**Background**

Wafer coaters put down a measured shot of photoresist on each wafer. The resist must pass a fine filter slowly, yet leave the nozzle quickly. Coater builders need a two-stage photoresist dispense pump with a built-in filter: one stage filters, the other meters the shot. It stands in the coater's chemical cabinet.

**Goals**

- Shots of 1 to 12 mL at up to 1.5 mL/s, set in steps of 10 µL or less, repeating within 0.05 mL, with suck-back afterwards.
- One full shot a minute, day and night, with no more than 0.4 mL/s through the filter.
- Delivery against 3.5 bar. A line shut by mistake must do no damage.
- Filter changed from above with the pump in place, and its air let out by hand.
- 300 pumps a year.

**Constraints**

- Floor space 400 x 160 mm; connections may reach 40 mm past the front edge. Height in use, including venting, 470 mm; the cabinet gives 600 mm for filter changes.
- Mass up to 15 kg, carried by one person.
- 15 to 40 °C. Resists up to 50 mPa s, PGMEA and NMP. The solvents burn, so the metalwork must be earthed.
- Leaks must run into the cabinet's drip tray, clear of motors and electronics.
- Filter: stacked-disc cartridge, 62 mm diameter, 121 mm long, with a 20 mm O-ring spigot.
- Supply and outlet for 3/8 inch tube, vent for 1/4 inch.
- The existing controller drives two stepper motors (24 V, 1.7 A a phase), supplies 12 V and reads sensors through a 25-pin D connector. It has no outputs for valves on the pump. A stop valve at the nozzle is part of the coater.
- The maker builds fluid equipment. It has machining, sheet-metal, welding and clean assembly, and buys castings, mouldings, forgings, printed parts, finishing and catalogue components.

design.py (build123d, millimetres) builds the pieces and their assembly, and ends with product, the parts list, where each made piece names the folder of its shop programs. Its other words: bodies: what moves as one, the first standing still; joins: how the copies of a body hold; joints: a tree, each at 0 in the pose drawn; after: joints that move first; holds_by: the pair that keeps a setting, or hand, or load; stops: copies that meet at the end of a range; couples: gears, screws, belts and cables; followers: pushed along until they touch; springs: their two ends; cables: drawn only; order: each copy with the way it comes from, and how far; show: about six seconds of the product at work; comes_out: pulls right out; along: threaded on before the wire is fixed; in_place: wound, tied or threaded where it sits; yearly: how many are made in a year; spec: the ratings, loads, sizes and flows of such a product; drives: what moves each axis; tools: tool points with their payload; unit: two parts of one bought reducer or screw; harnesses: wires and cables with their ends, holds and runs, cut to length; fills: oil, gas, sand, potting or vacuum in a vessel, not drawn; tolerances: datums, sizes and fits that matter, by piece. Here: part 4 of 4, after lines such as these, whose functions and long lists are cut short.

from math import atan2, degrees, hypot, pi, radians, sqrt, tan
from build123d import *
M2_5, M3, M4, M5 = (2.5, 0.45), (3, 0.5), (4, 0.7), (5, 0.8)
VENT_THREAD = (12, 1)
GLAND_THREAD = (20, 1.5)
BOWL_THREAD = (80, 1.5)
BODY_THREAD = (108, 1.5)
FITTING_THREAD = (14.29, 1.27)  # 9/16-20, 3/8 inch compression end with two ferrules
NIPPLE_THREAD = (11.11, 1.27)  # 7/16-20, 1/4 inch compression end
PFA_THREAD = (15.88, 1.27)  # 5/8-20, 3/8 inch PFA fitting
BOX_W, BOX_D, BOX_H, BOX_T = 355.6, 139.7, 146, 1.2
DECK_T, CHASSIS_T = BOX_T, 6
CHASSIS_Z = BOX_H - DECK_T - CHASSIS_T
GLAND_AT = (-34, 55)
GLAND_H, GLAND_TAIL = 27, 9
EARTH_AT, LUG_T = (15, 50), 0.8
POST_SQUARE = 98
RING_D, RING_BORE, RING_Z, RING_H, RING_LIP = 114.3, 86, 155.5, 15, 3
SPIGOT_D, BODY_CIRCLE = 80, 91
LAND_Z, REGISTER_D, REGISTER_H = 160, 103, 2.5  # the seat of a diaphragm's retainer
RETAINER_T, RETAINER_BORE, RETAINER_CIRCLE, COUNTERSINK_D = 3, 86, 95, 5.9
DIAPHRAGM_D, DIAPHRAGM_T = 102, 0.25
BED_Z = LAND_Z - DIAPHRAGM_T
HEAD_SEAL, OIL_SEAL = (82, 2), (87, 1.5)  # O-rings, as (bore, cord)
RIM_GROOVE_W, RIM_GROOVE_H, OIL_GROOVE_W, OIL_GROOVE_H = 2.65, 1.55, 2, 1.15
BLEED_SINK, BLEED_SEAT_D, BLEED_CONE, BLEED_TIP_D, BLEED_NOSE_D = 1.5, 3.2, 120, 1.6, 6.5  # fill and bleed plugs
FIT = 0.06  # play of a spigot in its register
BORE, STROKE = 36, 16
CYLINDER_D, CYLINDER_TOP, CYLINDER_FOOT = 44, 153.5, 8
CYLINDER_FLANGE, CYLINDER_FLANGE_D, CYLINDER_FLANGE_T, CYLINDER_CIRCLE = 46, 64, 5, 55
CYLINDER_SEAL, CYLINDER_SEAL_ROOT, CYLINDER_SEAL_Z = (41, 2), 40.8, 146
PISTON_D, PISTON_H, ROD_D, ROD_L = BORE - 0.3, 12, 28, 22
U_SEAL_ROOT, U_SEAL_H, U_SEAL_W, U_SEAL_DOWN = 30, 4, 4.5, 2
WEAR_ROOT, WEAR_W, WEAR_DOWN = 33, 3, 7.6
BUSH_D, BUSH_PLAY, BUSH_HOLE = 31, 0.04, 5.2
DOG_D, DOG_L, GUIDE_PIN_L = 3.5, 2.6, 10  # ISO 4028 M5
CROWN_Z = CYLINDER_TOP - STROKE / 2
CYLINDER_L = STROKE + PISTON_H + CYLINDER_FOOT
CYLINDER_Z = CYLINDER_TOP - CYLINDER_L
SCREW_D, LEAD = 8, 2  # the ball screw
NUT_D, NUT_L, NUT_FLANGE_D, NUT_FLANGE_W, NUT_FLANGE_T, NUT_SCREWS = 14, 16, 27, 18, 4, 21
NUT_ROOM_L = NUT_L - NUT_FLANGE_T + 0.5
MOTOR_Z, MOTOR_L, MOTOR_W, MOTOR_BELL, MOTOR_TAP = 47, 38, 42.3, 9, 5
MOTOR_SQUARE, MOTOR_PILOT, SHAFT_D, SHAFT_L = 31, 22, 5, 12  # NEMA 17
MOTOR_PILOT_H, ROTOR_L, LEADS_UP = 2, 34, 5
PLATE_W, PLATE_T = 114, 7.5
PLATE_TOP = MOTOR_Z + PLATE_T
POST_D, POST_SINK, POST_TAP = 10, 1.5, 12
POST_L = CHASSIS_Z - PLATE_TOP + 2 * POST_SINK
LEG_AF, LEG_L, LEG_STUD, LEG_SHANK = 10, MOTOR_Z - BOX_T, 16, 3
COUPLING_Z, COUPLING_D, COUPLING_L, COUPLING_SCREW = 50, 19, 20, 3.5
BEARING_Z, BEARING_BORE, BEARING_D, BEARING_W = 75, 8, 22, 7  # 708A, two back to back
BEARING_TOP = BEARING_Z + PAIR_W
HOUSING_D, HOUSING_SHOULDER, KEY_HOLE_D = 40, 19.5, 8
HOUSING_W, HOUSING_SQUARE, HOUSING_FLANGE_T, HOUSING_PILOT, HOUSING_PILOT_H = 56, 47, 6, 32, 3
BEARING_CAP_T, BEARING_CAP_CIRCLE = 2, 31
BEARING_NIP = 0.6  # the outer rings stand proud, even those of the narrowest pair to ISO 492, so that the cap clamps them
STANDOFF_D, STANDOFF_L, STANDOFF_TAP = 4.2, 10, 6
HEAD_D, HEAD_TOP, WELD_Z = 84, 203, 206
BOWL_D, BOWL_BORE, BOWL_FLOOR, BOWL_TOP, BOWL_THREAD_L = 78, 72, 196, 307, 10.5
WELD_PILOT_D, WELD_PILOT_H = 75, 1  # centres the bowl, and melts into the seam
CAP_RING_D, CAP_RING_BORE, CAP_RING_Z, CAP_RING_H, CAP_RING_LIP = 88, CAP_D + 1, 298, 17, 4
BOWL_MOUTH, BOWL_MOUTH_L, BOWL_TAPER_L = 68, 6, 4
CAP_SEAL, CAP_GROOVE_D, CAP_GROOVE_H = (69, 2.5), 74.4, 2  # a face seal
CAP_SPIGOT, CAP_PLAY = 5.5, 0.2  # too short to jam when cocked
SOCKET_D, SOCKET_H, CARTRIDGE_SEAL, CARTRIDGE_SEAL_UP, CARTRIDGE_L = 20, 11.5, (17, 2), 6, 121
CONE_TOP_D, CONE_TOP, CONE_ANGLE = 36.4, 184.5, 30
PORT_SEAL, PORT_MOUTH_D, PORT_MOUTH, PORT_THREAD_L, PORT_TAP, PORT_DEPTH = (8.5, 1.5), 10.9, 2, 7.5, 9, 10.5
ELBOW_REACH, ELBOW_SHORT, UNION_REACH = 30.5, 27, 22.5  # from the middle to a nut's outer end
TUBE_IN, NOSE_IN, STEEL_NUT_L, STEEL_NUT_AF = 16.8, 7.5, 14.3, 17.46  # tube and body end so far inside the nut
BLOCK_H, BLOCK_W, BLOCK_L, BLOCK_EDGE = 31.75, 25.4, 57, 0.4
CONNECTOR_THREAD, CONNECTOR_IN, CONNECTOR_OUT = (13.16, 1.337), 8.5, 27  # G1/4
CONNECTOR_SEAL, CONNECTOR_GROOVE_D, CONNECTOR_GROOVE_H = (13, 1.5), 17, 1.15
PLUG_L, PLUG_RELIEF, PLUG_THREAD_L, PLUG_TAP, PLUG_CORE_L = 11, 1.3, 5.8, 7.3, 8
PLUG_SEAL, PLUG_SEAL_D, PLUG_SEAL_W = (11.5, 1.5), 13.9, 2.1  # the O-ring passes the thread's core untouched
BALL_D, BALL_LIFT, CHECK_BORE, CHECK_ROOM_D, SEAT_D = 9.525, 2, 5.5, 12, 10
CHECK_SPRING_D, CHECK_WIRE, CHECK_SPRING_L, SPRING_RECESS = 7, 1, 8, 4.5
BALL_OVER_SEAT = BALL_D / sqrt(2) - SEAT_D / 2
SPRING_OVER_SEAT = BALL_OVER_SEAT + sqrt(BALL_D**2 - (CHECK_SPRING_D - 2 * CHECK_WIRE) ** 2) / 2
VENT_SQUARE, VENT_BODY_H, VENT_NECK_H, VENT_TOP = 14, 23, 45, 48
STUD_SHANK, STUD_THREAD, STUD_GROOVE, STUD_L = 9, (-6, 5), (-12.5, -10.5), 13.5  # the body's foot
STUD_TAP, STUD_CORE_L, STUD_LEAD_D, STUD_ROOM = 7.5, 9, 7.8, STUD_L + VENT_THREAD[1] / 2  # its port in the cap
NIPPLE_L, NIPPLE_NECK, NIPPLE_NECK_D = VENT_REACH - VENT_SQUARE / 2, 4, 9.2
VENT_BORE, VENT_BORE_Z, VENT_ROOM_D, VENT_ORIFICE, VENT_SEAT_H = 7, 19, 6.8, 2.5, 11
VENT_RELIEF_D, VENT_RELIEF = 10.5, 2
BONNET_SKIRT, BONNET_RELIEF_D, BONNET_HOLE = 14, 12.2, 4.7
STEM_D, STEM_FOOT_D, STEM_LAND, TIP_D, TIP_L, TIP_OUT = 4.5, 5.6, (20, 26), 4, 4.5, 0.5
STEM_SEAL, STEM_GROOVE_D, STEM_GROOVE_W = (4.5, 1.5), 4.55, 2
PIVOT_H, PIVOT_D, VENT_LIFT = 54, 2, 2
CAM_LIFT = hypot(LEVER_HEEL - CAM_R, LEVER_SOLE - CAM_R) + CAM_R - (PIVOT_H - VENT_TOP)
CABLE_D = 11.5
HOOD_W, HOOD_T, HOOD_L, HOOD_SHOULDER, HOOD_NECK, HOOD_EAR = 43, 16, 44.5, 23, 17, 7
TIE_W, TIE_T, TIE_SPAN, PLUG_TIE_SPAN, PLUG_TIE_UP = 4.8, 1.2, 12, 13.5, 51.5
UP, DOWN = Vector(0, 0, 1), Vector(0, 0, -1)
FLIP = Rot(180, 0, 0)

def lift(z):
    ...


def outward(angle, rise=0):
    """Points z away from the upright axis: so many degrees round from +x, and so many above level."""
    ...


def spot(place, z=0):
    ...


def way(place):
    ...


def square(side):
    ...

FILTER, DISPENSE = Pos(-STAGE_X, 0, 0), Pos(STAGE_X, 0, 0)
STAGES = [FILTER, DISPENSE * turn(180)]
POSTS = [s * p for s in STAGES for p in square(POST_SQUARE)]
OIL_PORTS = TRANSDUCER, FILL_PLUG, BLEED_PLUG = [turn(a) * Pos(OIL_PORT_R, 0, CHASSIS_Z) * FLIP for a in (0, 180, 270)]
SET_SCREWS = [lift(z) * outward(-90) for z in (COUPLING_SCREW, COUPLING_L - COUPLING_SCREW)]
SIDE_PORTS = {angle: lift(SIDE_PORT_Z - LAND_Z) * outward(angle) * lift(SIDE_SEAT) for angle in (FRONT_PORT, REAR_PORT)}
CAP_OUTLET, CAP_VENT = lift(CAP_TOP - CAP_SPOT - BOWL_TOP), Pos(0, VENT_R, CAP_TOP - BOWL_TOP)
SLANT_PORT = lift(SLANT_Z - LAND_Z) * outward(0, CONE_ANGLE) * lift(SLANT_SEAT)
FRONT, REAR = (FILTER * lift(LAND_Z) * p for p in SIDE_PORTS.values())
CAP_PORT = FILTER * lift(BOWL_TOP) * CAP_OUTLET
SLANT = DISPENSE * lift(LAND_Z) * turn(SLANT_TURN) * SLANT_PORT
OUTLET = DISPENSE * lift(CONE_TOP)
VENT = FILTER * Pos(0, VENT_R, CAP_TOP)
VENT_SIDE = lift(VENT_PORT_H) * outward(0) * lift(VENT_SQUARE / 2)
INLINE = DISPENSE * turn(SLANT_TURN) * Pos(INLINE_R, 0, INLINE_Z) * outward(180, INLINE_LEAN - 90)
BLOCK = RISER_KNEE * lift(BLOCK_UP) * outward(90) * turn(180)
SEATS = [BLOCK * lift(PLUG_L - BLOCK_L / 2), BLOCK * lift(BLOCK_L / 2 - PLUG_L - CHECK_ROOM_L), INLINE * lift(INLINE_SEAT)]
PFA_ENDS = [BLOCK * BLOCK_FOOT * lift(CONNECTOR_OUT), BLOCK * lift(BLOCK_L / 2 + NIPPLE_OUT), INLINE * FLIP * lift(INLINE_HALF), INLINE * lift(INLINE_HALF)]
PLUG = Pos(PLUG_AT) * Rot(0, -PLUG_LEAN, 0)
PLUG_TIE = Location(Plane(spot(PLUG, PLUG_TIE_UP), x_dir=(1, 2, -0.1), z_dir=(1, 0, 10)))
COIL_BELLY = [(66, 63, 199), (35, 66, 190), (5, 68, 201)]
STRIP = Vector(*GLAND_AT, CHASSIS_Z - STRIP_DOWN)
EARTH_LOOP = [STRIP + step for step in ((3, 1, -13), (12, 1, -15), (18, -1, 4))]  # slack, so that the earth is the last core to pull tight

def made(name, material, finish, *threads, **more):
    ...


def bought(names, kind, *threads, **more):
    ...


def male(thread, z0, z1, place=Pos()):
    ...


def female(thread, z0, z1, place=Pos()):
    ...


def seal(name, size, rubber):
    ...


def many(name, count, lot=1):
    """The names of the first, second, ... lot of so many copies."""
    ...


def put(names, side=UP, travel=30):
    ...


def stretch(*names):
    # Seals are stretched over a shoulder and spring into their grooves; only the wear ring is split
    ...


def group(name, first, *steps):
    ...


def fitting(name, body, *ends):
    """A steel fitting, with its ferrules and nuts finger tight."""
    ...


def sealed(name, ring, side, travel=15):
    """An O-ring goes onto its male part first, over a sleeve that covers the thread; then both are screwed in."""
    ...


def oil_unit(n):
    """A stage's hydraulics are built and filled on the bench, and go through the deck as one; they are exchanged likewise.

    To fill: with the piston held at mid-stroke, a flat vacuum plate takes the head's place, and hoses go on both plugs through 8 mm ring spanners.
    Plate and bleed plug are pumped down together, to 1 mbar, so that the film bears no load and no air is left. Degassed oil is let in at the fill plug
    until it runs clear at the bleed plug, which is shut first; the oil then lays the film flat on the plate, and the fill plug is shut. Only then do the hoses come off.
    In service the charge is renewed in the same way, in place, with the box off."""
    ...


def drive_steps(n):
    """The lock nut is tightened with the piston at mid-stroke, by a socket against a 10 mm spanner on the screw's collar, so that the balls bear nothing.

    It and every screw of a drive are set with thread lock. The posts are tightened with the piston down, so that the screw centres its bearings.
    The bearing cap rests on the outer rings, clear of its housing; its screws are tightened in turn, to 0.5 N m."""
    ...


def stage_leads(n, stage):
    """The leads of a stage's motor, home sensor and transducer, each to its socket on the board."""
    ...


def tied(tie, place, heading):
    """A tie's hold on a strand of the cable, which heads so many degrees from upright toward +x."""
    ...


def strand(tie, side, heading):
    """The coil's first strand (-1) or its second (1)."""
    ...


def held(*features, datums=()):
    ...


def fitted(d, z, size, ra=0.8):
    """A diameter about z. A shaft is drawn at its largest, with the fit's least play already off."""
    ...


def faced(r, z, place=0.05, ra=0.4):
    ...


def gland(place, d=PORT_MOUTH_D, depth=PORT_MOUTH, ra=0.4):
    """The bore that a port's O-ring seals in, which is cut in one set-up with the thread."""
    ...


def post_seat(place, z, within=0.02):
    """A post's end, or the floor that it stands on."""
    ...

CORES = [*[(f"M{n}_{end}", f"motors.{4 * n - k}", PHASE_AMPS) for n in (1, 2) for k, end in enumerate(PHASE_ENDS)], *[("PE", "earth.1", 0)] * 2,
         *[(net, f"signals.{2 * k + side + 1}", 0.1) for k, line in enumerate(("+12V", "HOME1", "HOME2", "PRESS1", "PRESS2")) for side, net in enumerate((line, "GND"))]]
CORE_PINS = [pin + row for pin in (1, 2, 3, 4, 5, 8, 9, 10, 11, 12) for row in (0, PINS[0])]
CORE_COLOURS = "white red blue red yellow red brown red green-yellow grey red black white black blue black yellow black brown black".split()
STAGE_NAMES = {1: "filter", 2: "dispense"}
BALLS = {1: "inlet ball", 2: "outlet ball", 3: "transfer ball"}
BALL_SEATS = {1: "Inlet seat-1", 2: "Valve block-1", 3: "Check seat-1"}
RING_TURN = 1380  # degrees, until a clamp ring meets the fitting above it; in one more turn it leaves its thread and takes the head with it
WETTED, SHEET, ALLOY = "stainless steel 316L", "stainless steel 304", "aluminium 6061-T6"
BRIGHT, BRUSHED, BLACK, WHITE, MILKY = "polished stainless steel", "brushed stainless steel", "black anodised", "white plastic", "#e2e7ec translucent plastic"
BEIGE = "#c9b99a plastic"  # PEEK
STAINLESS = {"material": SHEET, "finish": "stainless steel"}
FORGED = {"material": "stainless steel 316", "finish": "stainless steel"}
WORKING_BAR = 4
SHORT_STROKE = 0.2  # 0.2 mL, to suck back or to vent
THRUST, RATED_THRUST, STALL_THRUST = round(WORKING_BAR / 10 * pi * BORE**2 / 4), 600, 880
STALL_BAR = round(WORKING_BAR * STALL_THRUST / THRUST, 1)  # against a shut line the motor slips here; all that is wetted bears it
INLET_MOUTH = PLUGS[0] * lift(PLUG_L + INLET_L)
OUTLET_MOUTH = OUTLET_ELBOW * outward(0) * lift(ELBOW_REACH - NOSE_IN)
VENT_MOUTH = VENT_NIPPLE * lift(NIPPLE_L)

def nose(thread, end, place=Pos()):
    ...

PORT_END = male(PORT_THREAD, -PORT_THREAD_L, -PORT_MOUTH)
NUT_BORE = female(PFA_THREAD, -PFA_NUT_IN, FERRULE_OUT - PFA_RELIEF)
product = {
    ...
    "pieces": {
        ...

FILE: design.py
        **made("Vent body", WETTED, "stainless steel", male(VENT_THREAD, *STUD_THREAD), male(VENT_THREAD, VENT_BODY_H + VENT_RELIEF, VENT_NECK_H),
               male(NIPPLE_THREAD, NIPPLE_NECK, NIPPLE_L, VENT_SIDE)),
        **made("Vent bonnet", WETTED, "stainless steel", female(VENT_THREAD, -BONNET_SKIRT, -VENT_RELIEF)),
        **made("Vent stem", WETTED, "stainless steel"),
        **made("Vent tip", "PCTFE", WHITE),
        **made("Vent spring", SHEET, "stainless steel"),  # hard-drawn wire
        **made("Vent lever", "acetal (POM)", "black plastic"),
        **made("Leg", "stainless steel 303", "stainless steel", male(M5, LEG_SHANK, LEG_STUD)),

        **bought("Motor", "NEMA 17 stepper motor 42 x 38, 0.9 degrees, 1.7 A, 0.33 N m, 9 W", *[female(M3, -MOTOR_TAP, 0, p) for p in square(MOTOR_SQUARE)], grams=280, finish="black paint"),
        **bought("Motor shaft", "NEMA 17 stepper motor 42 x 38, 0.9 degrees, 1.7 A, 0.33 N m, 9 W", finish="steel"),
        **bought("Coupling", "slit beam coupling 19 x 20, bores 5 and 6", *[female(M4, SHAFT_D / 2 - 1, COUPLING_D / 2, p) for p in SET_SCREWS], material=ALLOY, finish="aluminium"),
        **bought("Ball screw, Ball nut", "ground ball screw 8 x 2 with a preloaded flanged nut, Ca 2.2 kN", material="bearing steel 100Cr6", finish="steel"),
        **bought("Bearing inner, Bearing outer", "angular contact ball bearing 708A P5, 8 x 22 x 7, of a preloaded DB pair", material="bearing steel 100Cr6", finish="steel"),
        **bought("Lock nut", "ISO4035 M8x1"),
        **bought("Piston seal", "loaded piston U-seal 36 x 30 x 4", material="rubber PU", finish="#2f6fb5 plastic"),
        **bought("Seal energiser", "loaded piston U-seal 36 x 30 x 4", material="rubber NBR", finish="black rubber"),
        **bought("Wear ring", "split wear ring 36 x 33 x 3", material="PTFE", finish="#5a4636 plastic", flexible=True),
        **bought("Guide pin", "dog-point set screw M5x10, thread lock", male(M5, DOG_L - GUIDE_PIN_L, 0), **STAINLESS),
        **bought("Home sensor", "slotted optical home switch, 5 mm slot, 5 V 0.1 W, with leads", grams=4, finish="black plastic"),
        **bought("Pressure transducer", "flush pressure transducer M10x1, -1 to 10 bar, 5 V 0.05 W, with leads", PORT_END, grams=28, **STAINLESS),
        **bought("Filter cartridge", "stacked-disc filter cartridge 0.1 um, 62 x 121", material="PFA", finish=WHITE, grams=160),
        **bought("Side elbow", "3/8 inch compression elbow, one short leg", nose(FITTING_THREAD, ELBOW_SHORT - NOSE_IN), nose(FITTING_THREAD, ELBOW_REACH - NOSE_IN, outward(0)), **FORGED),
        **bought("Outlet elbow", "3/8 inch compression elbow, one end open", nose(FITTING_THREAD, ELBOW_REACH - NOSE_IN), **FORGED),
        **bought("Cap elbow", "3/8 inch compression elbow", *[nose(FITTING_THREAD, ELBOW_REACH - NOSE_IN, p) for p in (Pos(), outward(0))], **FORGED),
        **bought("Union", "3/8 inch compression union", *[nose(FITTING_THREAD, UNION_REACH - NOSE_IN, p) for p in (Pos(), FLIP)], **FORGED),
        **bought("Tube nut", "3/8 inch compression nut", female(FITTING_THREAD, NOSE_IN - STEEL_NUT_L, 3), **FORGED),
        **bought("Front ferrule", "3/8 inch front ferrule", **FORGED),
        **bought("Back ferrule", "3/8 inch back ferrule", **FORGED),
        **bought("PFA connector", "PFA male connector, 3/8 inch tube x G1/4, with an O-ring collar, 10 bar", male(CONNECTOR_THREAD, -CONNECTOR_IN, 0), nose(PFA_THREAD, CONNECTOR_OUT), material="PFA", finish=MILKY),
        **bought("PFA nut", "PFA nut for 3/8 inch tube", NUT_BORE, material="PFA", finish=MILKY),
        **bought("PFA ferrule", "PFA ferrule for 3/8 inch tube", material="PFA", finish=MILKY),
        **bought("Tube gripper", "split gripper ring for 3/8 inch PFA tube", material="PEEK", finish=BEIGE),
        **bought("Check ball", "ceramic valve ball 9.525", material="alumina", finish=WHITE, grams=1.8),
        **bought("Panel nut, Vent lock nut", "panel nut M12x1, 15 across flats", female(VENT_THREAD, 0, 3), **STAINLESS),
        **bought("Lever pin", "centre-grooved pin ISO 8742, 2 x 8", **STAINLESS),
        **seal("Oil O-ring", OIL_SEAL, "FKM"),
        **seal("Oil port O-ring", PORT_SEAL, "FKM"),
        **seal("Cylinder O-ring", CYLINDER_SEAL, "FKM"),
        **seal("Head O-ring", HEAD_SEAL, "FFKM"),
        **seal("Cap O-ring", CAP_SEAL, "FFKM"),
        **seal("Cartridge O-ring", CARTRIDGE_SEAL, "FFKM"),
        **seal("Port O-ring", PORT_SEAL, "FFKM"),
        **seal("Valve O-ring", PLUG_SEAL, "FFKM"),
        **seal("Connector O-ring", CONNECTOR_SEAL, "FFKM"),
        **seal("Stem O-ring, Vent O-ring", STEM_SEAL, "FFKM"),
        **bought("Cable gland", "cable gland M20x1.5", male(GLAND_THREAD, -GLAND_TAIL, 0), material="PA6", finish="black plastic"),
        **bought("Plug", "D-sub 25 plug in a metal hood, with its boot", finish="nickel", grams=70),
        **bought("Plug boot", "D-sub 25 plug in a metal hood, with its boot", material="rubber CR", finish="black rubber"),
        **bought("Cable tie, Plug tie", "cable tie 4.8 wide", material="PA6", finish="black plastic"),
        **bought("Wire clip", "nylon P-clip 3 mm", material="PA6", finish=WHITE),
        **bought("Rating label", "self-adhesive rating label 40 x 38", material="PET", finish="#b9bab6 plastic"),
        **bought("Standoff", "blind self-clinching standoff M3 x 10", female(M3, STANDOFF_L - STANDOFF_TAP, STANDOFF_L), **STAINLESS),
        **bought("Box screw", "ISO7380 M4x8", **STAINLESS),
        **bought("Earth screw", "ISO7380 M4x6", **STAINLESS),
        **bought("Earth washer", "serrated lock washer DIN 6798 A 4.3", **STAINLESS),
        **bought("Deck screw", "ISO7380 M5x16", **STAINLESS),
        **bought("Tray screw", "ISO7380 M5x8", **STAINLESS),
        **bought("Bearing cap screw, Bracket screw, Clip screw", "ISO7380 M3x8", **STAINLESS),
        **bought("Board screw", "ISO7380 M3x6", **STAINLESS),
        **bought("Flag screw, Sensor screw", "ISO7380 M3x10", **STAINLESS),
        **bought("Handle screw, Plate screw", "ISO4762 M5x16", **STAINLESS),
        **bought("Body screw, Cylinder screw", "ISO4762 M4x12", **STAINLESS),
        **bought("Housing screw", "ISO4762 M4x16", **STAINLESS),
        **bought("Motor screw", "ISO4762 M3x8", **STAINLESS),
        **bought("Retainer screw", "ISO10642 M2.5x8", **STAINLESS),
        **bought("Set screw", "ISO4026 M4x6"),
    },
    "bodies": {
        "frame": [],
        **{f"{s} piston": [*(f"{p}-{n}" for p in ("Piston", "Piston seal", "Seal energiser", "Wear ring", "Ball nut", "Home flag")), *many("Flag screw", 2, n)] for n, s in STAGE_NAMES.items()},
        **{f"{s} screw": [*(f"{p}-{n}" for p in ("Ball screw", "Lock nut", "Coupling", "Motor shaft")), *many("Bearing inner", 2, n), *many("Set screw", 2, n)] for n, s in STAGE_NAMES.items()},
        **{name: [f"Check ball-{n}"] for n, name in BALLS.items()},
        **{f"{s} ring": [f"Clamp ring-{n}"] for n, s in STAGE_NAMES.items()},
        "cap ring": ["Cap ring-1"],
        "vent stem": ["Vent stem-1", "Vent tip-1", "Stem O-ring-1", "Lever pin-1"],
        "vent lever": ["Vent lever-1"],
    },
    "joins": [
        ["Filter bowl-1", "Filter head-1", "weld"],  # TIG under argon, right through the wall
        *[[name, "Box-1", "weld"] for name in many("Box side", 2)],  # TIG along the whole corner, on a chill bar; dressed and brushed
        ["Vent tip-1", "Vent stem-1", "press"],
        ["Lever pin-1", "Vent stem-1", "press"],
        ["Rating label-1", "Deck-1", "glue"],
        ["Plug tie-1", "Plug boot-1", "tie"],  # a strap with a ratchet, drawn tight
        *[[f"Guide bush-{n}", f"Cylinder-{n}", "glue"] for n in STAGE_NAMES],  # anaerobic retaining compound
        *[[name, "Board tray-1", "press"] for name in many("Standoff", 4)],  # self-clinching: a hexagon head sinks into the sheet
        *[[f"{ferrule} ferrule-{k + 1}", pipe, "crimp"] for ferrule in ("Front", "Back") for k, pipe in enumerate(  # swaged by their nuts
            ["Long stub-1", "Riser tube-1", "Port stub-1", "Return tube-1", "Cap stub-1", "Filtrate tube-1", "Port stub-2", "Feed tube-1", "Port stub-3"])],
        *[[f"{ring}-{k + 1}", f"{pipe} tube-1", "crimp"] for ring in ("PFA ferrule", "Tube gripper") for k, pipe in enumerate(  # closed on the tube by their nuts
            ["Riser", "Return", "Filtrate", "Feed"])],
    ],
    "joints": [
        *[{"name": f"{s} piston", "type": "slide", "on": "frame", "moves": f"{s} piston", "at": spot(STAGES[n - 1], CROWN_Z - PISTON_H), "axis": UP, "range": [-STROKE / 2, STROKE / 2]} for n, s in STAGE_NAMES.items()],
        *[{"name": f"{s} screw", "type": "hinge", "on": "frame", "moves": f"{s} screw", "at": spot(STAGES[n - 1], BEARING_Z + BEARING_W), "axis": UP} for n, s in STAGE_NAMES.items()],
        # A ball lies free in its room, and its seat and spring centre it
        *[{"name": name, "type": "slide", "on": "frame", "moves": name, "at": spot(SEATS[n - 1], BALL_OVER_SEAT), "axis": way(SEATS[n - 1]), "range": [0, BALL_LIFT], "holds_by": "load"} for n, name in BALLS.items()],
        # The rings run in PFPE grease. The cap ring stays on the cap, under the vent's nipple, and comes away with it.
        *[{"name": f"{s} ring", "type": "screw", "on": "frame", "moves": f"{s} ring", "at": spot(STAGES[n - 1], RING_Z), "axis": UP, "pitch": BODY_THREAD[1], "range": [0, RING_TURN]} for n, s in STAGE_NAMES.items()],
        {"name": "cap ring", "type": "screw", "on": "frame", "moves": "cap ring", "at": spot(FILTER, CAP_RING_Z), "axis": UP, "pitch": BOWL_THREAD[1], "range": [0, 7 * 360], "comes_out": True},
        # The stem's range is the cam's lift; stem and lever can also be swivelled in the valve's body
        {"name": "vent stem", "type": "slide", "on": "frame", "moves": "vent stem", "at": spot(VENT, VENT_NECK_H), "axis": UP, "range": [0, round(CAM_LIFT + 0.1, 1)]},
        {"name": "vent lever", "type": "hinge", "on": "vent stem", "moves": "vent lever", "at": spot(VENT, PIVOT_H), "axis": [-1, 0, 0], "range": [0, 90], "holds_by": ["Vent lever-1", "Vent bonnet-1"]},
    ],
    "stops": [
        *[{"joint": f"{s} piston", "at": k * STROKE / 2, "between": [f"Piston-{n}", f"{other}-{n}"]} for n, s in STAGE_NAMES.items() for k, other in ((-1, "Cylinder"), (1, "Lower body"))],
        *[{"joint": name, "at": 0, "between": [f"Check ball-{n}", BALL_SEATS[n]]} for n, name in BALLS.items()],
        {"joint": "vent stem", "at": 0, "between": ["Vent tip-1", "Vent body-1"]},
        {"joint": "vent lever", "at": 90, "between": ["Vent lever-1", "Vent stem-1"]},
    ],
    "couples": [{"follows": f"{s} screw", "drive": f"{s} piston", "ratio": -360 / LEAD, "between": [f"Ball screw-{n}", f"Ball nut-{n}"], "unit": True} for n, s in STAGE_NAMES.items()],
    "followers": [{"joint": "vent stem", "between": ["Vent lever-1", "Vent bonnet-1"], "toward": -1}],
    "springs": [
        *[{"copy": f"Check spring-{n}", "from": [name, spot(SEATS[n - 1], SPRING_OVER_SEAT)], "to": ["frame", spot(SEATS[n - 1], SPRING_OVER_SEAT + CHECK_SPRING_L)]} for n, name in BALLS.items()],
        {"copy": "Vent spring-1", "from": ["vent stem", spot(VENT, STEM_LAND[1])], "to": ["frame", spot(VENT, VENT_NECK_H)]},
    ],
    # 0.23 N m running and 0.33 at a stall: the ball screw takes 0.354 N mm a newton, and its preloads 18 N mm. The bearing pair bears 1450 N along its axis.
    # Screw, bearings, bush and shoe run in PFPE grease. Without current the seal's drag holds a piston's weight, and trapped pressure eases it back.
    # The controller uses 15 of the 16 mm between the stops.
    "drives": [{"joint": f"{s} piston", "by": [f"Motor-{n}", f"Motor shaft-{n}"], "rated": RATED_THRUST, "peak": STALL_THRUST, "speed": 2, "brake": False} for n, s in STAGE_NAMES.items()],
    "tools": [{"on": f"Piston-{n}", "at": spot(STAGES[n - 1], CROWN_Z), "payload_kg": round(THRUST / 9.81)} for n in STAGE_NAMES],
    # All supplies come from the controller, which stands apart, by the control cable:
    #   24 V choppers, 1.7 A a phase: pins 1, 14, 2, 15, J1, J3 to the filter motor; pins 3, 16, 4, 17, J1, J4 to the dispense motor
    #   12 V, 0.15 A: pins 8 and 21, J2 to the board, which makes 5 V for the home sensors (J5, J6) and the transducers (J7, J8)
    #   home signals return on pins 9 and 10, pressures on 11 and 12, against 22 to 25
    #   pin 5 earths the chassis; the screens' drain runs from the same lug to pin 18, and the hood clamps the screens
    "harnesses": [
        {"name": "Control cable", "after": "Plug-1",
         "ends": {"plug": {"on": "Plug-1", "drawn": "Plug-1", "by": "D-sub 25", "at": spot(PLUG, HOOD_L), "out": way(PLUG)},
                  "strip": {"by": "strip", "at": STRIP, "along": DOWN},
                  "motors": {"board": "Wiring board-1", "ref": "J1", "fitted_in_place": True},
                  "signals": {"board": "Wiring board-1", "ref": "J2", "fitted_in_place": True},
                  "earth": {"on": "Earth screw-1", "by": "ring M4", "at": [*EARTH_AT, CHASSIS_Z], "out": [-1, 0, 0], "row": DOWN}},
         "holds": {"gland": {"by": "Cable gland-1", "at": [*GLAND_AT, BOX_H + (GLAND_H - GLAND_TAIL) / 2], "along": UP},
                   "left 1": strand(1, -1, 19), "top 1": strand(2, -1, 91), "right 1": tied("Plug tie-1", PLUG_TIE * Pos(-PLUG_TIE_SPAN, 0, 0), 202),
                   "left 2": strand(1, 1, -12), "top 2": strand(2, 1, 109), "boot": {"by": "Plug boot-1", "at": spot(PLUG, HOOD_L + 20), "along": -way(PLUG)}},
         "runs": [["strip", 54, "gland", 77, "left 1", 98, "top 1", 85, "right 1", 139, *COIL_BELLY, "left 2", 107, "top 2", 62, "boot", 20, "plug"],
                  {"via": ["strip", 100, "motors"], "cover": "sleeve"}, {"via": ["strip", 135, "signals"], "cover": "sleeve"}, ["strip", 100, *EARTH_LOOP, "earth"]],
         "cables": [{"kind": "11x2x0.34 grey cable, twisted pairs, each screened", "d": CABLE_D, "from": "plug", "to": "strip",
                     "cores": [[net, str(CORE_PINS[k]), str(k + 1), CORE_COLOURS[k], amps] for k, (net, _, amps) in enumerate(CORES)]}],
         "wires": [[net, f"strip.{k + 1}", end, f"0.34 mm2 {CORE_COLOURS[k]}", amps] for k, (net, end, amps) in enumerate(CORES)]},
        *[harness for n, stage in STAGE_NAMES.items() for harness in stage_leads(n, stage)],
    ],
    "order": [
        {"put": ["Chassis plate-1"]}, put("Deck-1"), put("Rating label-1"), put("Cable gland-1"),
        oil_unit(1), put("@oil unit 1", UP, 45), oil_unit(2), put("@oil unit 2", UP, 45),
        put(many("Body screw", 8), DOWN), put(many("Handle", 2)), put(many("Handle screw", 4), DOWN),
        *drive_steps(1), *drive_steps(2),
        put(many("Tray spacer", 4), DOWN), put(many("Deck screw", 4, 3)),
        group("tray", "Board tray-1", put(many("Standoff", 4))), put("@tray", DOWN, 130), put(many("Tray screw", 4), DOWN),
        put("Wiring board-1", DOWN, 120), put(many("Board screw", 4), DOWN),
        group("earth screw", "Earth screw-1", put("Earth washer-1")), put("@earth screw", DOWN),

        put(many("Head O-ring", 2)),
        group("filter housing", "Filter head-1", put("Filter bowl-1")), put("@filter housing"), put("Clamp ring-1", UP, 160),
        put("Dispense head-1"), put("Clamp ring-2", UP, 40),
        group("cartridge", "Filter cartridge-1", stretch("Cartridge O-ring-1")),
        put("Cap O-ring-1"), group("cap", "Filter cap-1", put("@cartridge", DOWN)), put("@cap", UP, 120), put("Cap ring-1", UP, 40),
        group("vent stem", "Vent stem-1", put("Vent tip-1", DOWN), stretch("Stem O-ring-1")),
        group("vent valve", "Vent body-1", put("Panel nut-1"), put("@vent stem", UP, 45), put("Vent spring-1", UP, 40), put("Vent bonnet-1"),
              put("Vent lock nut-1", DOWN), stretch("Vent O-ring-1")),
        put("@vent valve"),
        *[step for k, (name, p) in enumerate((("Long stub-1", FRONT), ("Port stub-1", REAR), ("Cap stub-1", CAP_PORT), ("Port stub-2", SLANT), ("Port stub-3", OUTLET)))
          for step in sealed(name, f"Port O-ring-{k + 1}", way(p))],

        fitting("front elbow", "Side elbow-1", 1, 2), put("@front elbow", way(FRONT), 20),
        fitting("rear elbow", "Side elbow-2", 3, 4), put("@rear elbow", way(REAR), 20),
        fitting("cap elbow", "Cap elbow-1", 5, 6), put("@cap elbow", UP, 20), put("Vent lever-1"), put("Lever pin-1", [-1, 0, 0]),
        fitting("union", "Union-1", 7, 8), put("@union", way(SLANT), 20),
        fitting("outlet elbow", "Outlet elbow-1", 9), put("@outlet elbow", UP, 20),
        group("double check", "Valve block-1", put("Check spring-1", -way(BLOCK)), put("Check ball-1", -way(BLOCK)), *sealed("Inlet seat-1", "Valve O-ring-1", -way(BLOCK)),
              put("Check ball-2", way(BLOCK)), put("Check spring-2", way(BLOCK)), *sealed("Outlet nipple-1", "Valve O-ring-2", way(BLOCK)),
              *[put(name, way(BLOCK)) for name in ("PFA ferrule-2", "Tube gripper-2", "Outlet nut-1")], *sealed("PFA connector-1", "Connector O-ring-1", way(PFA_ENDS[0])),
              *[put(name, way(PFA_ENDS[0])) for name in ("PFA ferrule-1", "Tube gripper-1", "PFA nut-1", "Riser tube-1")], put("Return tube-1", way(BLOCK))),
        put("@double check"),
        group("in-line check", "Check body-1", put("Check spring-3", -way(INLINE)), put("Check ball-3", -way(INLINE)), *sealed("Check seat-1", "Valve O-ring-3", -way(INLINE)),
              *[put(name, -way(INLINE)) for name in ("PFA ferrule-3", "Tube gripper-3", "Check nut-1")],
              *[put(name, way(INLINE)) for name in ("PFA ferrule-4", "Tube gripper-4", "Check nut-2", "Feed tube-1")]),
        put("@in-line check", way(SLANT), 18), put("Filtrate tube-1", -way(INLINE), 22),
        put(["Plug-1", "Plug boot-1"], [0, 1, 0]), *[{"put": [name], "in_place": "tied"} for name in (*many("Cable tie", 2), "Plug tie-1")],
        group("box", "Box-1", put("Box side-1", [0, -1, 0]), put("Box side-2", [0, 1, 0])),
        put("@box", DOWN, BOX_H), put(many("Box screw", 2), [0, -1, 0]), put(many("Box screw", 2, 2), [0, 1, 0]),
    ],

    "show": [
        # The filter stage draws from the bottle while the dispense stage gives its shot and sucks the last drop back.
        {"move": {"inlet ball": BALL_LIFT}, "seconds": 0.2},
        {"move": {"filter piston": -STROKE / 2, "dispense piston": STROKE / 2}, "seconds": 1.1},
        {"move": {"inlet ball": 0, "dispense piston": STROKE / 2 - SHORT_STROKE, "vent lever": 90}, "seconds": 0.7},
        # A short stroke drives the filter's air out by the vent.
        {"move": {"outlet ball": BALL_LIFT, "filter piston": SHORT_STROKE - STROKE / 2}, "seconds": 0.4},
        {"move": {"vent lever": 0}, "seconds": 0.6},
        # The rest passes through the filter into the dispense stage, while the nozzle's stop valve keeps the outlet shut.
        {"move": {"transfer ball": BALL_LIFT}, "seconds": 0.2},
        {"move": {"filter piston": STROKE / 2, "dispense piston": -STROKE / 2}, "seconds": 1.8},
        {"move": {"outlet ball": 0, "transfer ball": 0, "inlet ball": BALL_LIFT}, "seconds": 0.2},
        {"move": {"filter piston": 0, "dispense piston": 0}, "seconds": 1.1},
        {"move": {"inlet ball": 0}, "seconds": 0.2},
    ],
    "tolerances": {  # both sides of each fit, and the faces that a seal runs or sits on
        "Lower body": held(fitted(CYLINDER_D, CYLINDER_SEAL_Z - BOX_H, "H8"), fitted(SPIGOT_D - FIT, -CHASSIS_T / 2, "h8"), fitted(REGISTER_D, LAND_Z + 1 - BOX_H, "H9"),
                           faced(RETAINER_CIRCLE / 2, BED_Z - BOX_H, 0.03, 0.8), faced(sum(OIL_SEAL) / 2, BED_Z - OIL_GROOVE_H - BOX_H, 0.03, 0.8),
                           faced(CYLINDER_CIRCLE / 2, CHASSIS_Z - BOX_H, 0.02, 1.6), *[gland(lift(-BOX_H) * p, ra=0.8) for p in OIL_PORTS], datums=[[0, BODY_CIRCLE / 2, 0]]),
        "Diaphragm": held(faced(RETAINER_CIRCLE / 2, DIAPHRAGM_T, 0.025, 0.8), datums=[[0, 0, 0]]),  # as the foil is skived
        "Diaphragm retainer": held(fitted(RETAINER_BORE, RETAINER_T / 2, "H8"), fitted(REGISTER_D - 2 * FIT, RETAINER_T / 2, "h9"), faced(RETAINER_CIRCLE / 2, RETAINER_T, 0.02, 0.8)),
        **{head: held(fitted(RETAINER_BORE - 2 * FIT, RETAINER_T - 0.7, "h8"), faced(sum(HEAD_SEAL) / 2, RIM_GROOVE_H, 0.02), *more) for head, *more in (
            ("Dispense head", gland(SLANT_PORT), gland(lift(CONE_TOP - LAND_Z))),
            ("Filter head", fitted(WELD_PILOT_D - 2 * FIT, WELD_Z + WELD_PILOT_H / 2 - LAND_Z, "h9"), *map(gland, SIDE_PORTS.values())))},
        # A port's O-ring is squeezed 14 to 24%, with its cord's own limits.
        **{stub: held(fitted(PORT_SEAL[0], -PORT_MOUTH / 2, "h8", 0.4)) for stub in ("Port stub", "Long stub", "Cap stub")},
        **{plug: held(fitted(PORT_SEAL[0], -BLEED_SINK - PORT_MOUTH / 2, "h8"), fitted(PORT_MOUTH_D - 2 * FIT, 0, "h9")) for plug in ("Fill plug", "Bleed plug")},
        "Cylinder": held(fitted(BORE, CYLINDER_L / 2, "H7", 0.2), fitted(BUSH_D, CYLINDER_FOOT / 2, "H7"),
                         fitted(CYLINDER_D - FIT, CHASSIS_Z + 2 - CYLINDER_Z, "h8"), fitted(CYLINDER_SEAL_ROOT, CYLINDER_SEAL_Z - CYLINDER_Z, "h9")),
        "Guide bush": held(fitted(ROD_D, CYLINDER_FOOT / 2, "H7"), fitted(BUSH_D - BUSH_PLAY, CYLINDER_FOOT / 2, "h7")),
        "Piston": held(fitted(ROD_D - FIT, -PISTON_H - ROD_L / 2, "h7", 0.4), fitted(NUT_D, NUT_ROOM_L / 2 - PISTON_H - ROD_L, "H7"),
                       fitted(U_SEAL_ROOT, -U_SEAL_DOWN - U_SEAL_W / 2, "h9"), fitted(WEAR_ROOT, -WEAR_DOWN - WEAR_W / 2, "h8"), fitted(PISTON_D, -U_SEAL_DOWN / 2, "h9")),
        "Bearing housing": held(fitted(BEARING_D, BEARING_Z + BEARING_W - PLATE_TOP, "H7"), fitted(HOUSING_PILOT - FIT, -HOUSING_PILOT_H / 2, "h8"),
                                faced(BEARING_D / 2 - 0.6, BEARING_Z - PLATE_TOP, 0.025, 0.8), faced(BEARING_CAP_CIRCLE / 2, BEARING_TOP - BEARING_NIP - PLATE_TOP, 0.025, 1.6)),
        # A drive's four posts are alike within 0.02, and their seats in either plate, cut by one tool at one depth, within 0.01: they tilt the ball screw by 0.4 mrad at the most.
        "Post": held(post_seat(Pos(), POST_L, 0.015), datums=[post_seat(Pos(), 0)["at"]]),
        "Motor plate": held(fitted(MOTOR_PILOT, MOTOR_PILOT_H, "H8", 1.6), fitted(HOUSING_PILOT, PLATE_T - 1, "H8", 1.6),
                            *[post_seat(p, PLATE_T - POST_SINK) for p in square(POST_SQUARE)], datums=[[0, HOUSING_D / 2, PLATE_T]]),
        "Chassis plate": held(*[{"at": spot(stage * Pos(0, SPIGOT_D / 2, 0), CHASSIS_T / 2), "size": "H9"} for stage in STAGES],
                              *[post_seat(p, POST_SINK, 0.03) for p in POSTS], datums=[[0, 0, CHASSIS_T]]),
        "Filter bowl": held(fitted(BOWL_MOUTH, BOWL_TOP - WELD_Z - CAP_GROOVE_H - 1, "H9", 0.4), fitted(CAP_GROOVE_D, BOWL_TOP - WELD_Z - 1, "H10", 0.4),
                            faced(sum(CAP_SEAL) / 2, BOWL_TOP - WELD_Z - CAP_GROOVE_H), fitted(WELD_PILOT_D, WELD_PILOT_H / 2, "H9")),
        "Filter cap": held(fitted(SOCKET_D, CARTRIDGE_SEAL_UP, "H8", 0.4), fitted(BOWL_MOUTH - CAP_PLAY, -CAP_SPIGOT / 2, "h9", 0.4),
                           gland(CAP_OUTLET), gland(CAP_VENT, VENT_BORE, STUD_L)),
        "Vent body": held(fitted(VENT_BORE, STEM_LAND[1], "H8", 0.4), faced(VENT_ROOM_D / 2 - 1, VENT_SEAT_H, 0.1), fitted(STEM_GROOVE_D, sum(STUD_GROOVE) / 2, "h9", 0.4),
                          fitted(VENT_BORE - 2 * FIT, STUD_GROOVE[1] + 1, "h9"), datums=[[0, VENT_RELIEF_D / 2 - 0.5, VENT_NECK_H]]),
        "Vent stem": held(fitted(STEM_GROOVE_D, sum(STEM_LAND) / 2, "h9", 0.4), fitted(VENT_BORE - 2 * FIT, STEM_LAND[0] + 1, "h9"),
                          {"at": [0, 0, PIVOT_H], "d": PIVOT_D, "position": 0.2}, datums=[[0, 0, VENT_SEAT_H + TIP_L]]),
        "Valve block": held(*[fitted(PLUG_SEAL_D, k * (BLOCK_L / 2 - PLUG_L + 1), "H10") for k in (-1, 1)]),
        "Check body": held(fitted(PLUG_SEAL_D, -1, "H10")),
        **{plug: held(fitted(PLUG_SEAL[0], 1, "h10")) for plug in ("Inlet seat", "Outlet nipple", "Check seat")}},
    # 18 mL a stage: over the piston at mid-stroke, and under the diaphragm
    "fills": [{"in": f"{room}-{n}", "of": "mineral oil", "litres": litres} for n in STAGE_NAMES for room, litres in (("Cylinder", 0.008), ("Lower body", 0.01))],
    "spec": {
        "size": [BOX_W, None, 390],
        "grams": 12500,
        "bar": WORKING_BAR, "range_c": [15, 40], "volts": 24, "watts": 20, "rpm": 60,
        "mates": [  # the bottle, the nozzle with its stop valve, the drain and the controller stand apart
            ["Inlet seat-1", "3/8 inch PFA tube fitting, 5/8-20", spot(INLET_MOUTH), way(INLET_MOUTH)],
            ["Outlet elbow-1", "3/8 inch compression end, 9/16-20", spot(OUTLET_MOUTH), way(OUTLET_MOUTH)],
            ["Vent body-1", "1/4 inch compression end, 7/16-20", spot(VENT_MOUTH), way(VENT_MOUTH)],
            ["Plug-1", "D-sub 25", spot(PLUG), -way(PLUG)],
            *[[name, "NEMA 17 mount"] for name in many("Motor plate", 2)]],
        "wetted": [*(f"{name}-1" for name in (
            "Inlet seat", "Valve block", "Outlet nipple", "PFA connector", "Riser tube", "Return tube", "Long stub", "Filter head", "Filter bowl", "Filter cartridge",
            "Cartridge O-ring", "Filter cap", "Cap O-ring", "Vent body", "Vent stem", "Vent tip", "Stem O-ring", "Vent O-ring", "Cap stub", "Cap elbow",
            "Connector O-ring", "Filtrate tube", "Check seat", "Check body", "Feed tube", "Union", "Dispense head", "Outlet elbow")),
            *(copy for name, count in (("Check ball", 3), ("Check spring", 3), ("Side elbow", 2), ("Port stub", 3), ("Port O-ring", 5), ("Head O-ring", 2), ("Diaphragm", 2),
                                       ("Valve O-ring", 3), ("Front ferrule", 9), ("PFA ferrule", 4)) for copy in many(name, count))],
        "meets": ["photoresist", "PGMEA", "NMP"],
        "flows": [
            {"of": "photoresist", "bar": WORKING_BAR, "in": spot(INLET_MOUTH, -10), "out": spot(OUTLET_MOUTH, -11), "bore": 1,
             "open": dict.fromkeys(BALLS.values(), BALL_LIFT), "shut": dict.fromkeys(BALLS.values(), 0)},
            {"of": "photoresist", "bar": WORKING_BAR, "in": spot(VENT, -STUD_ROOM - 4), "out": spot(VENT_MOUTH, -9), "bore": 0.8, "open": {"vent lever": 90}, "shut": {"vent lever": 0}}],
        "work": [
            *[{"drive": f"{s} piston", "by": "motor", "out": f"{s} piston", "travel": STROKE, "newtons": THRUST, "rated": RATED_THRUST} for s in STAGE_NAMES.values()],
            {"drive": "vent lever", "by": "finger", "out": "vent stem", "travel": VENT_LIFT}],
        "loads": [
            *[{"in": name, "bar": STALL_BAR} for name in ("Filter bowl-1", "Dispense head-1", "Valve block-1", "Check body-1", "Cylinder-1", "Cylinder-2")],
            *[{"on": name, "newtons": 130, "way": UP} for name in many("Handle", 2)]],  # the whole pump on one handle
    },
}
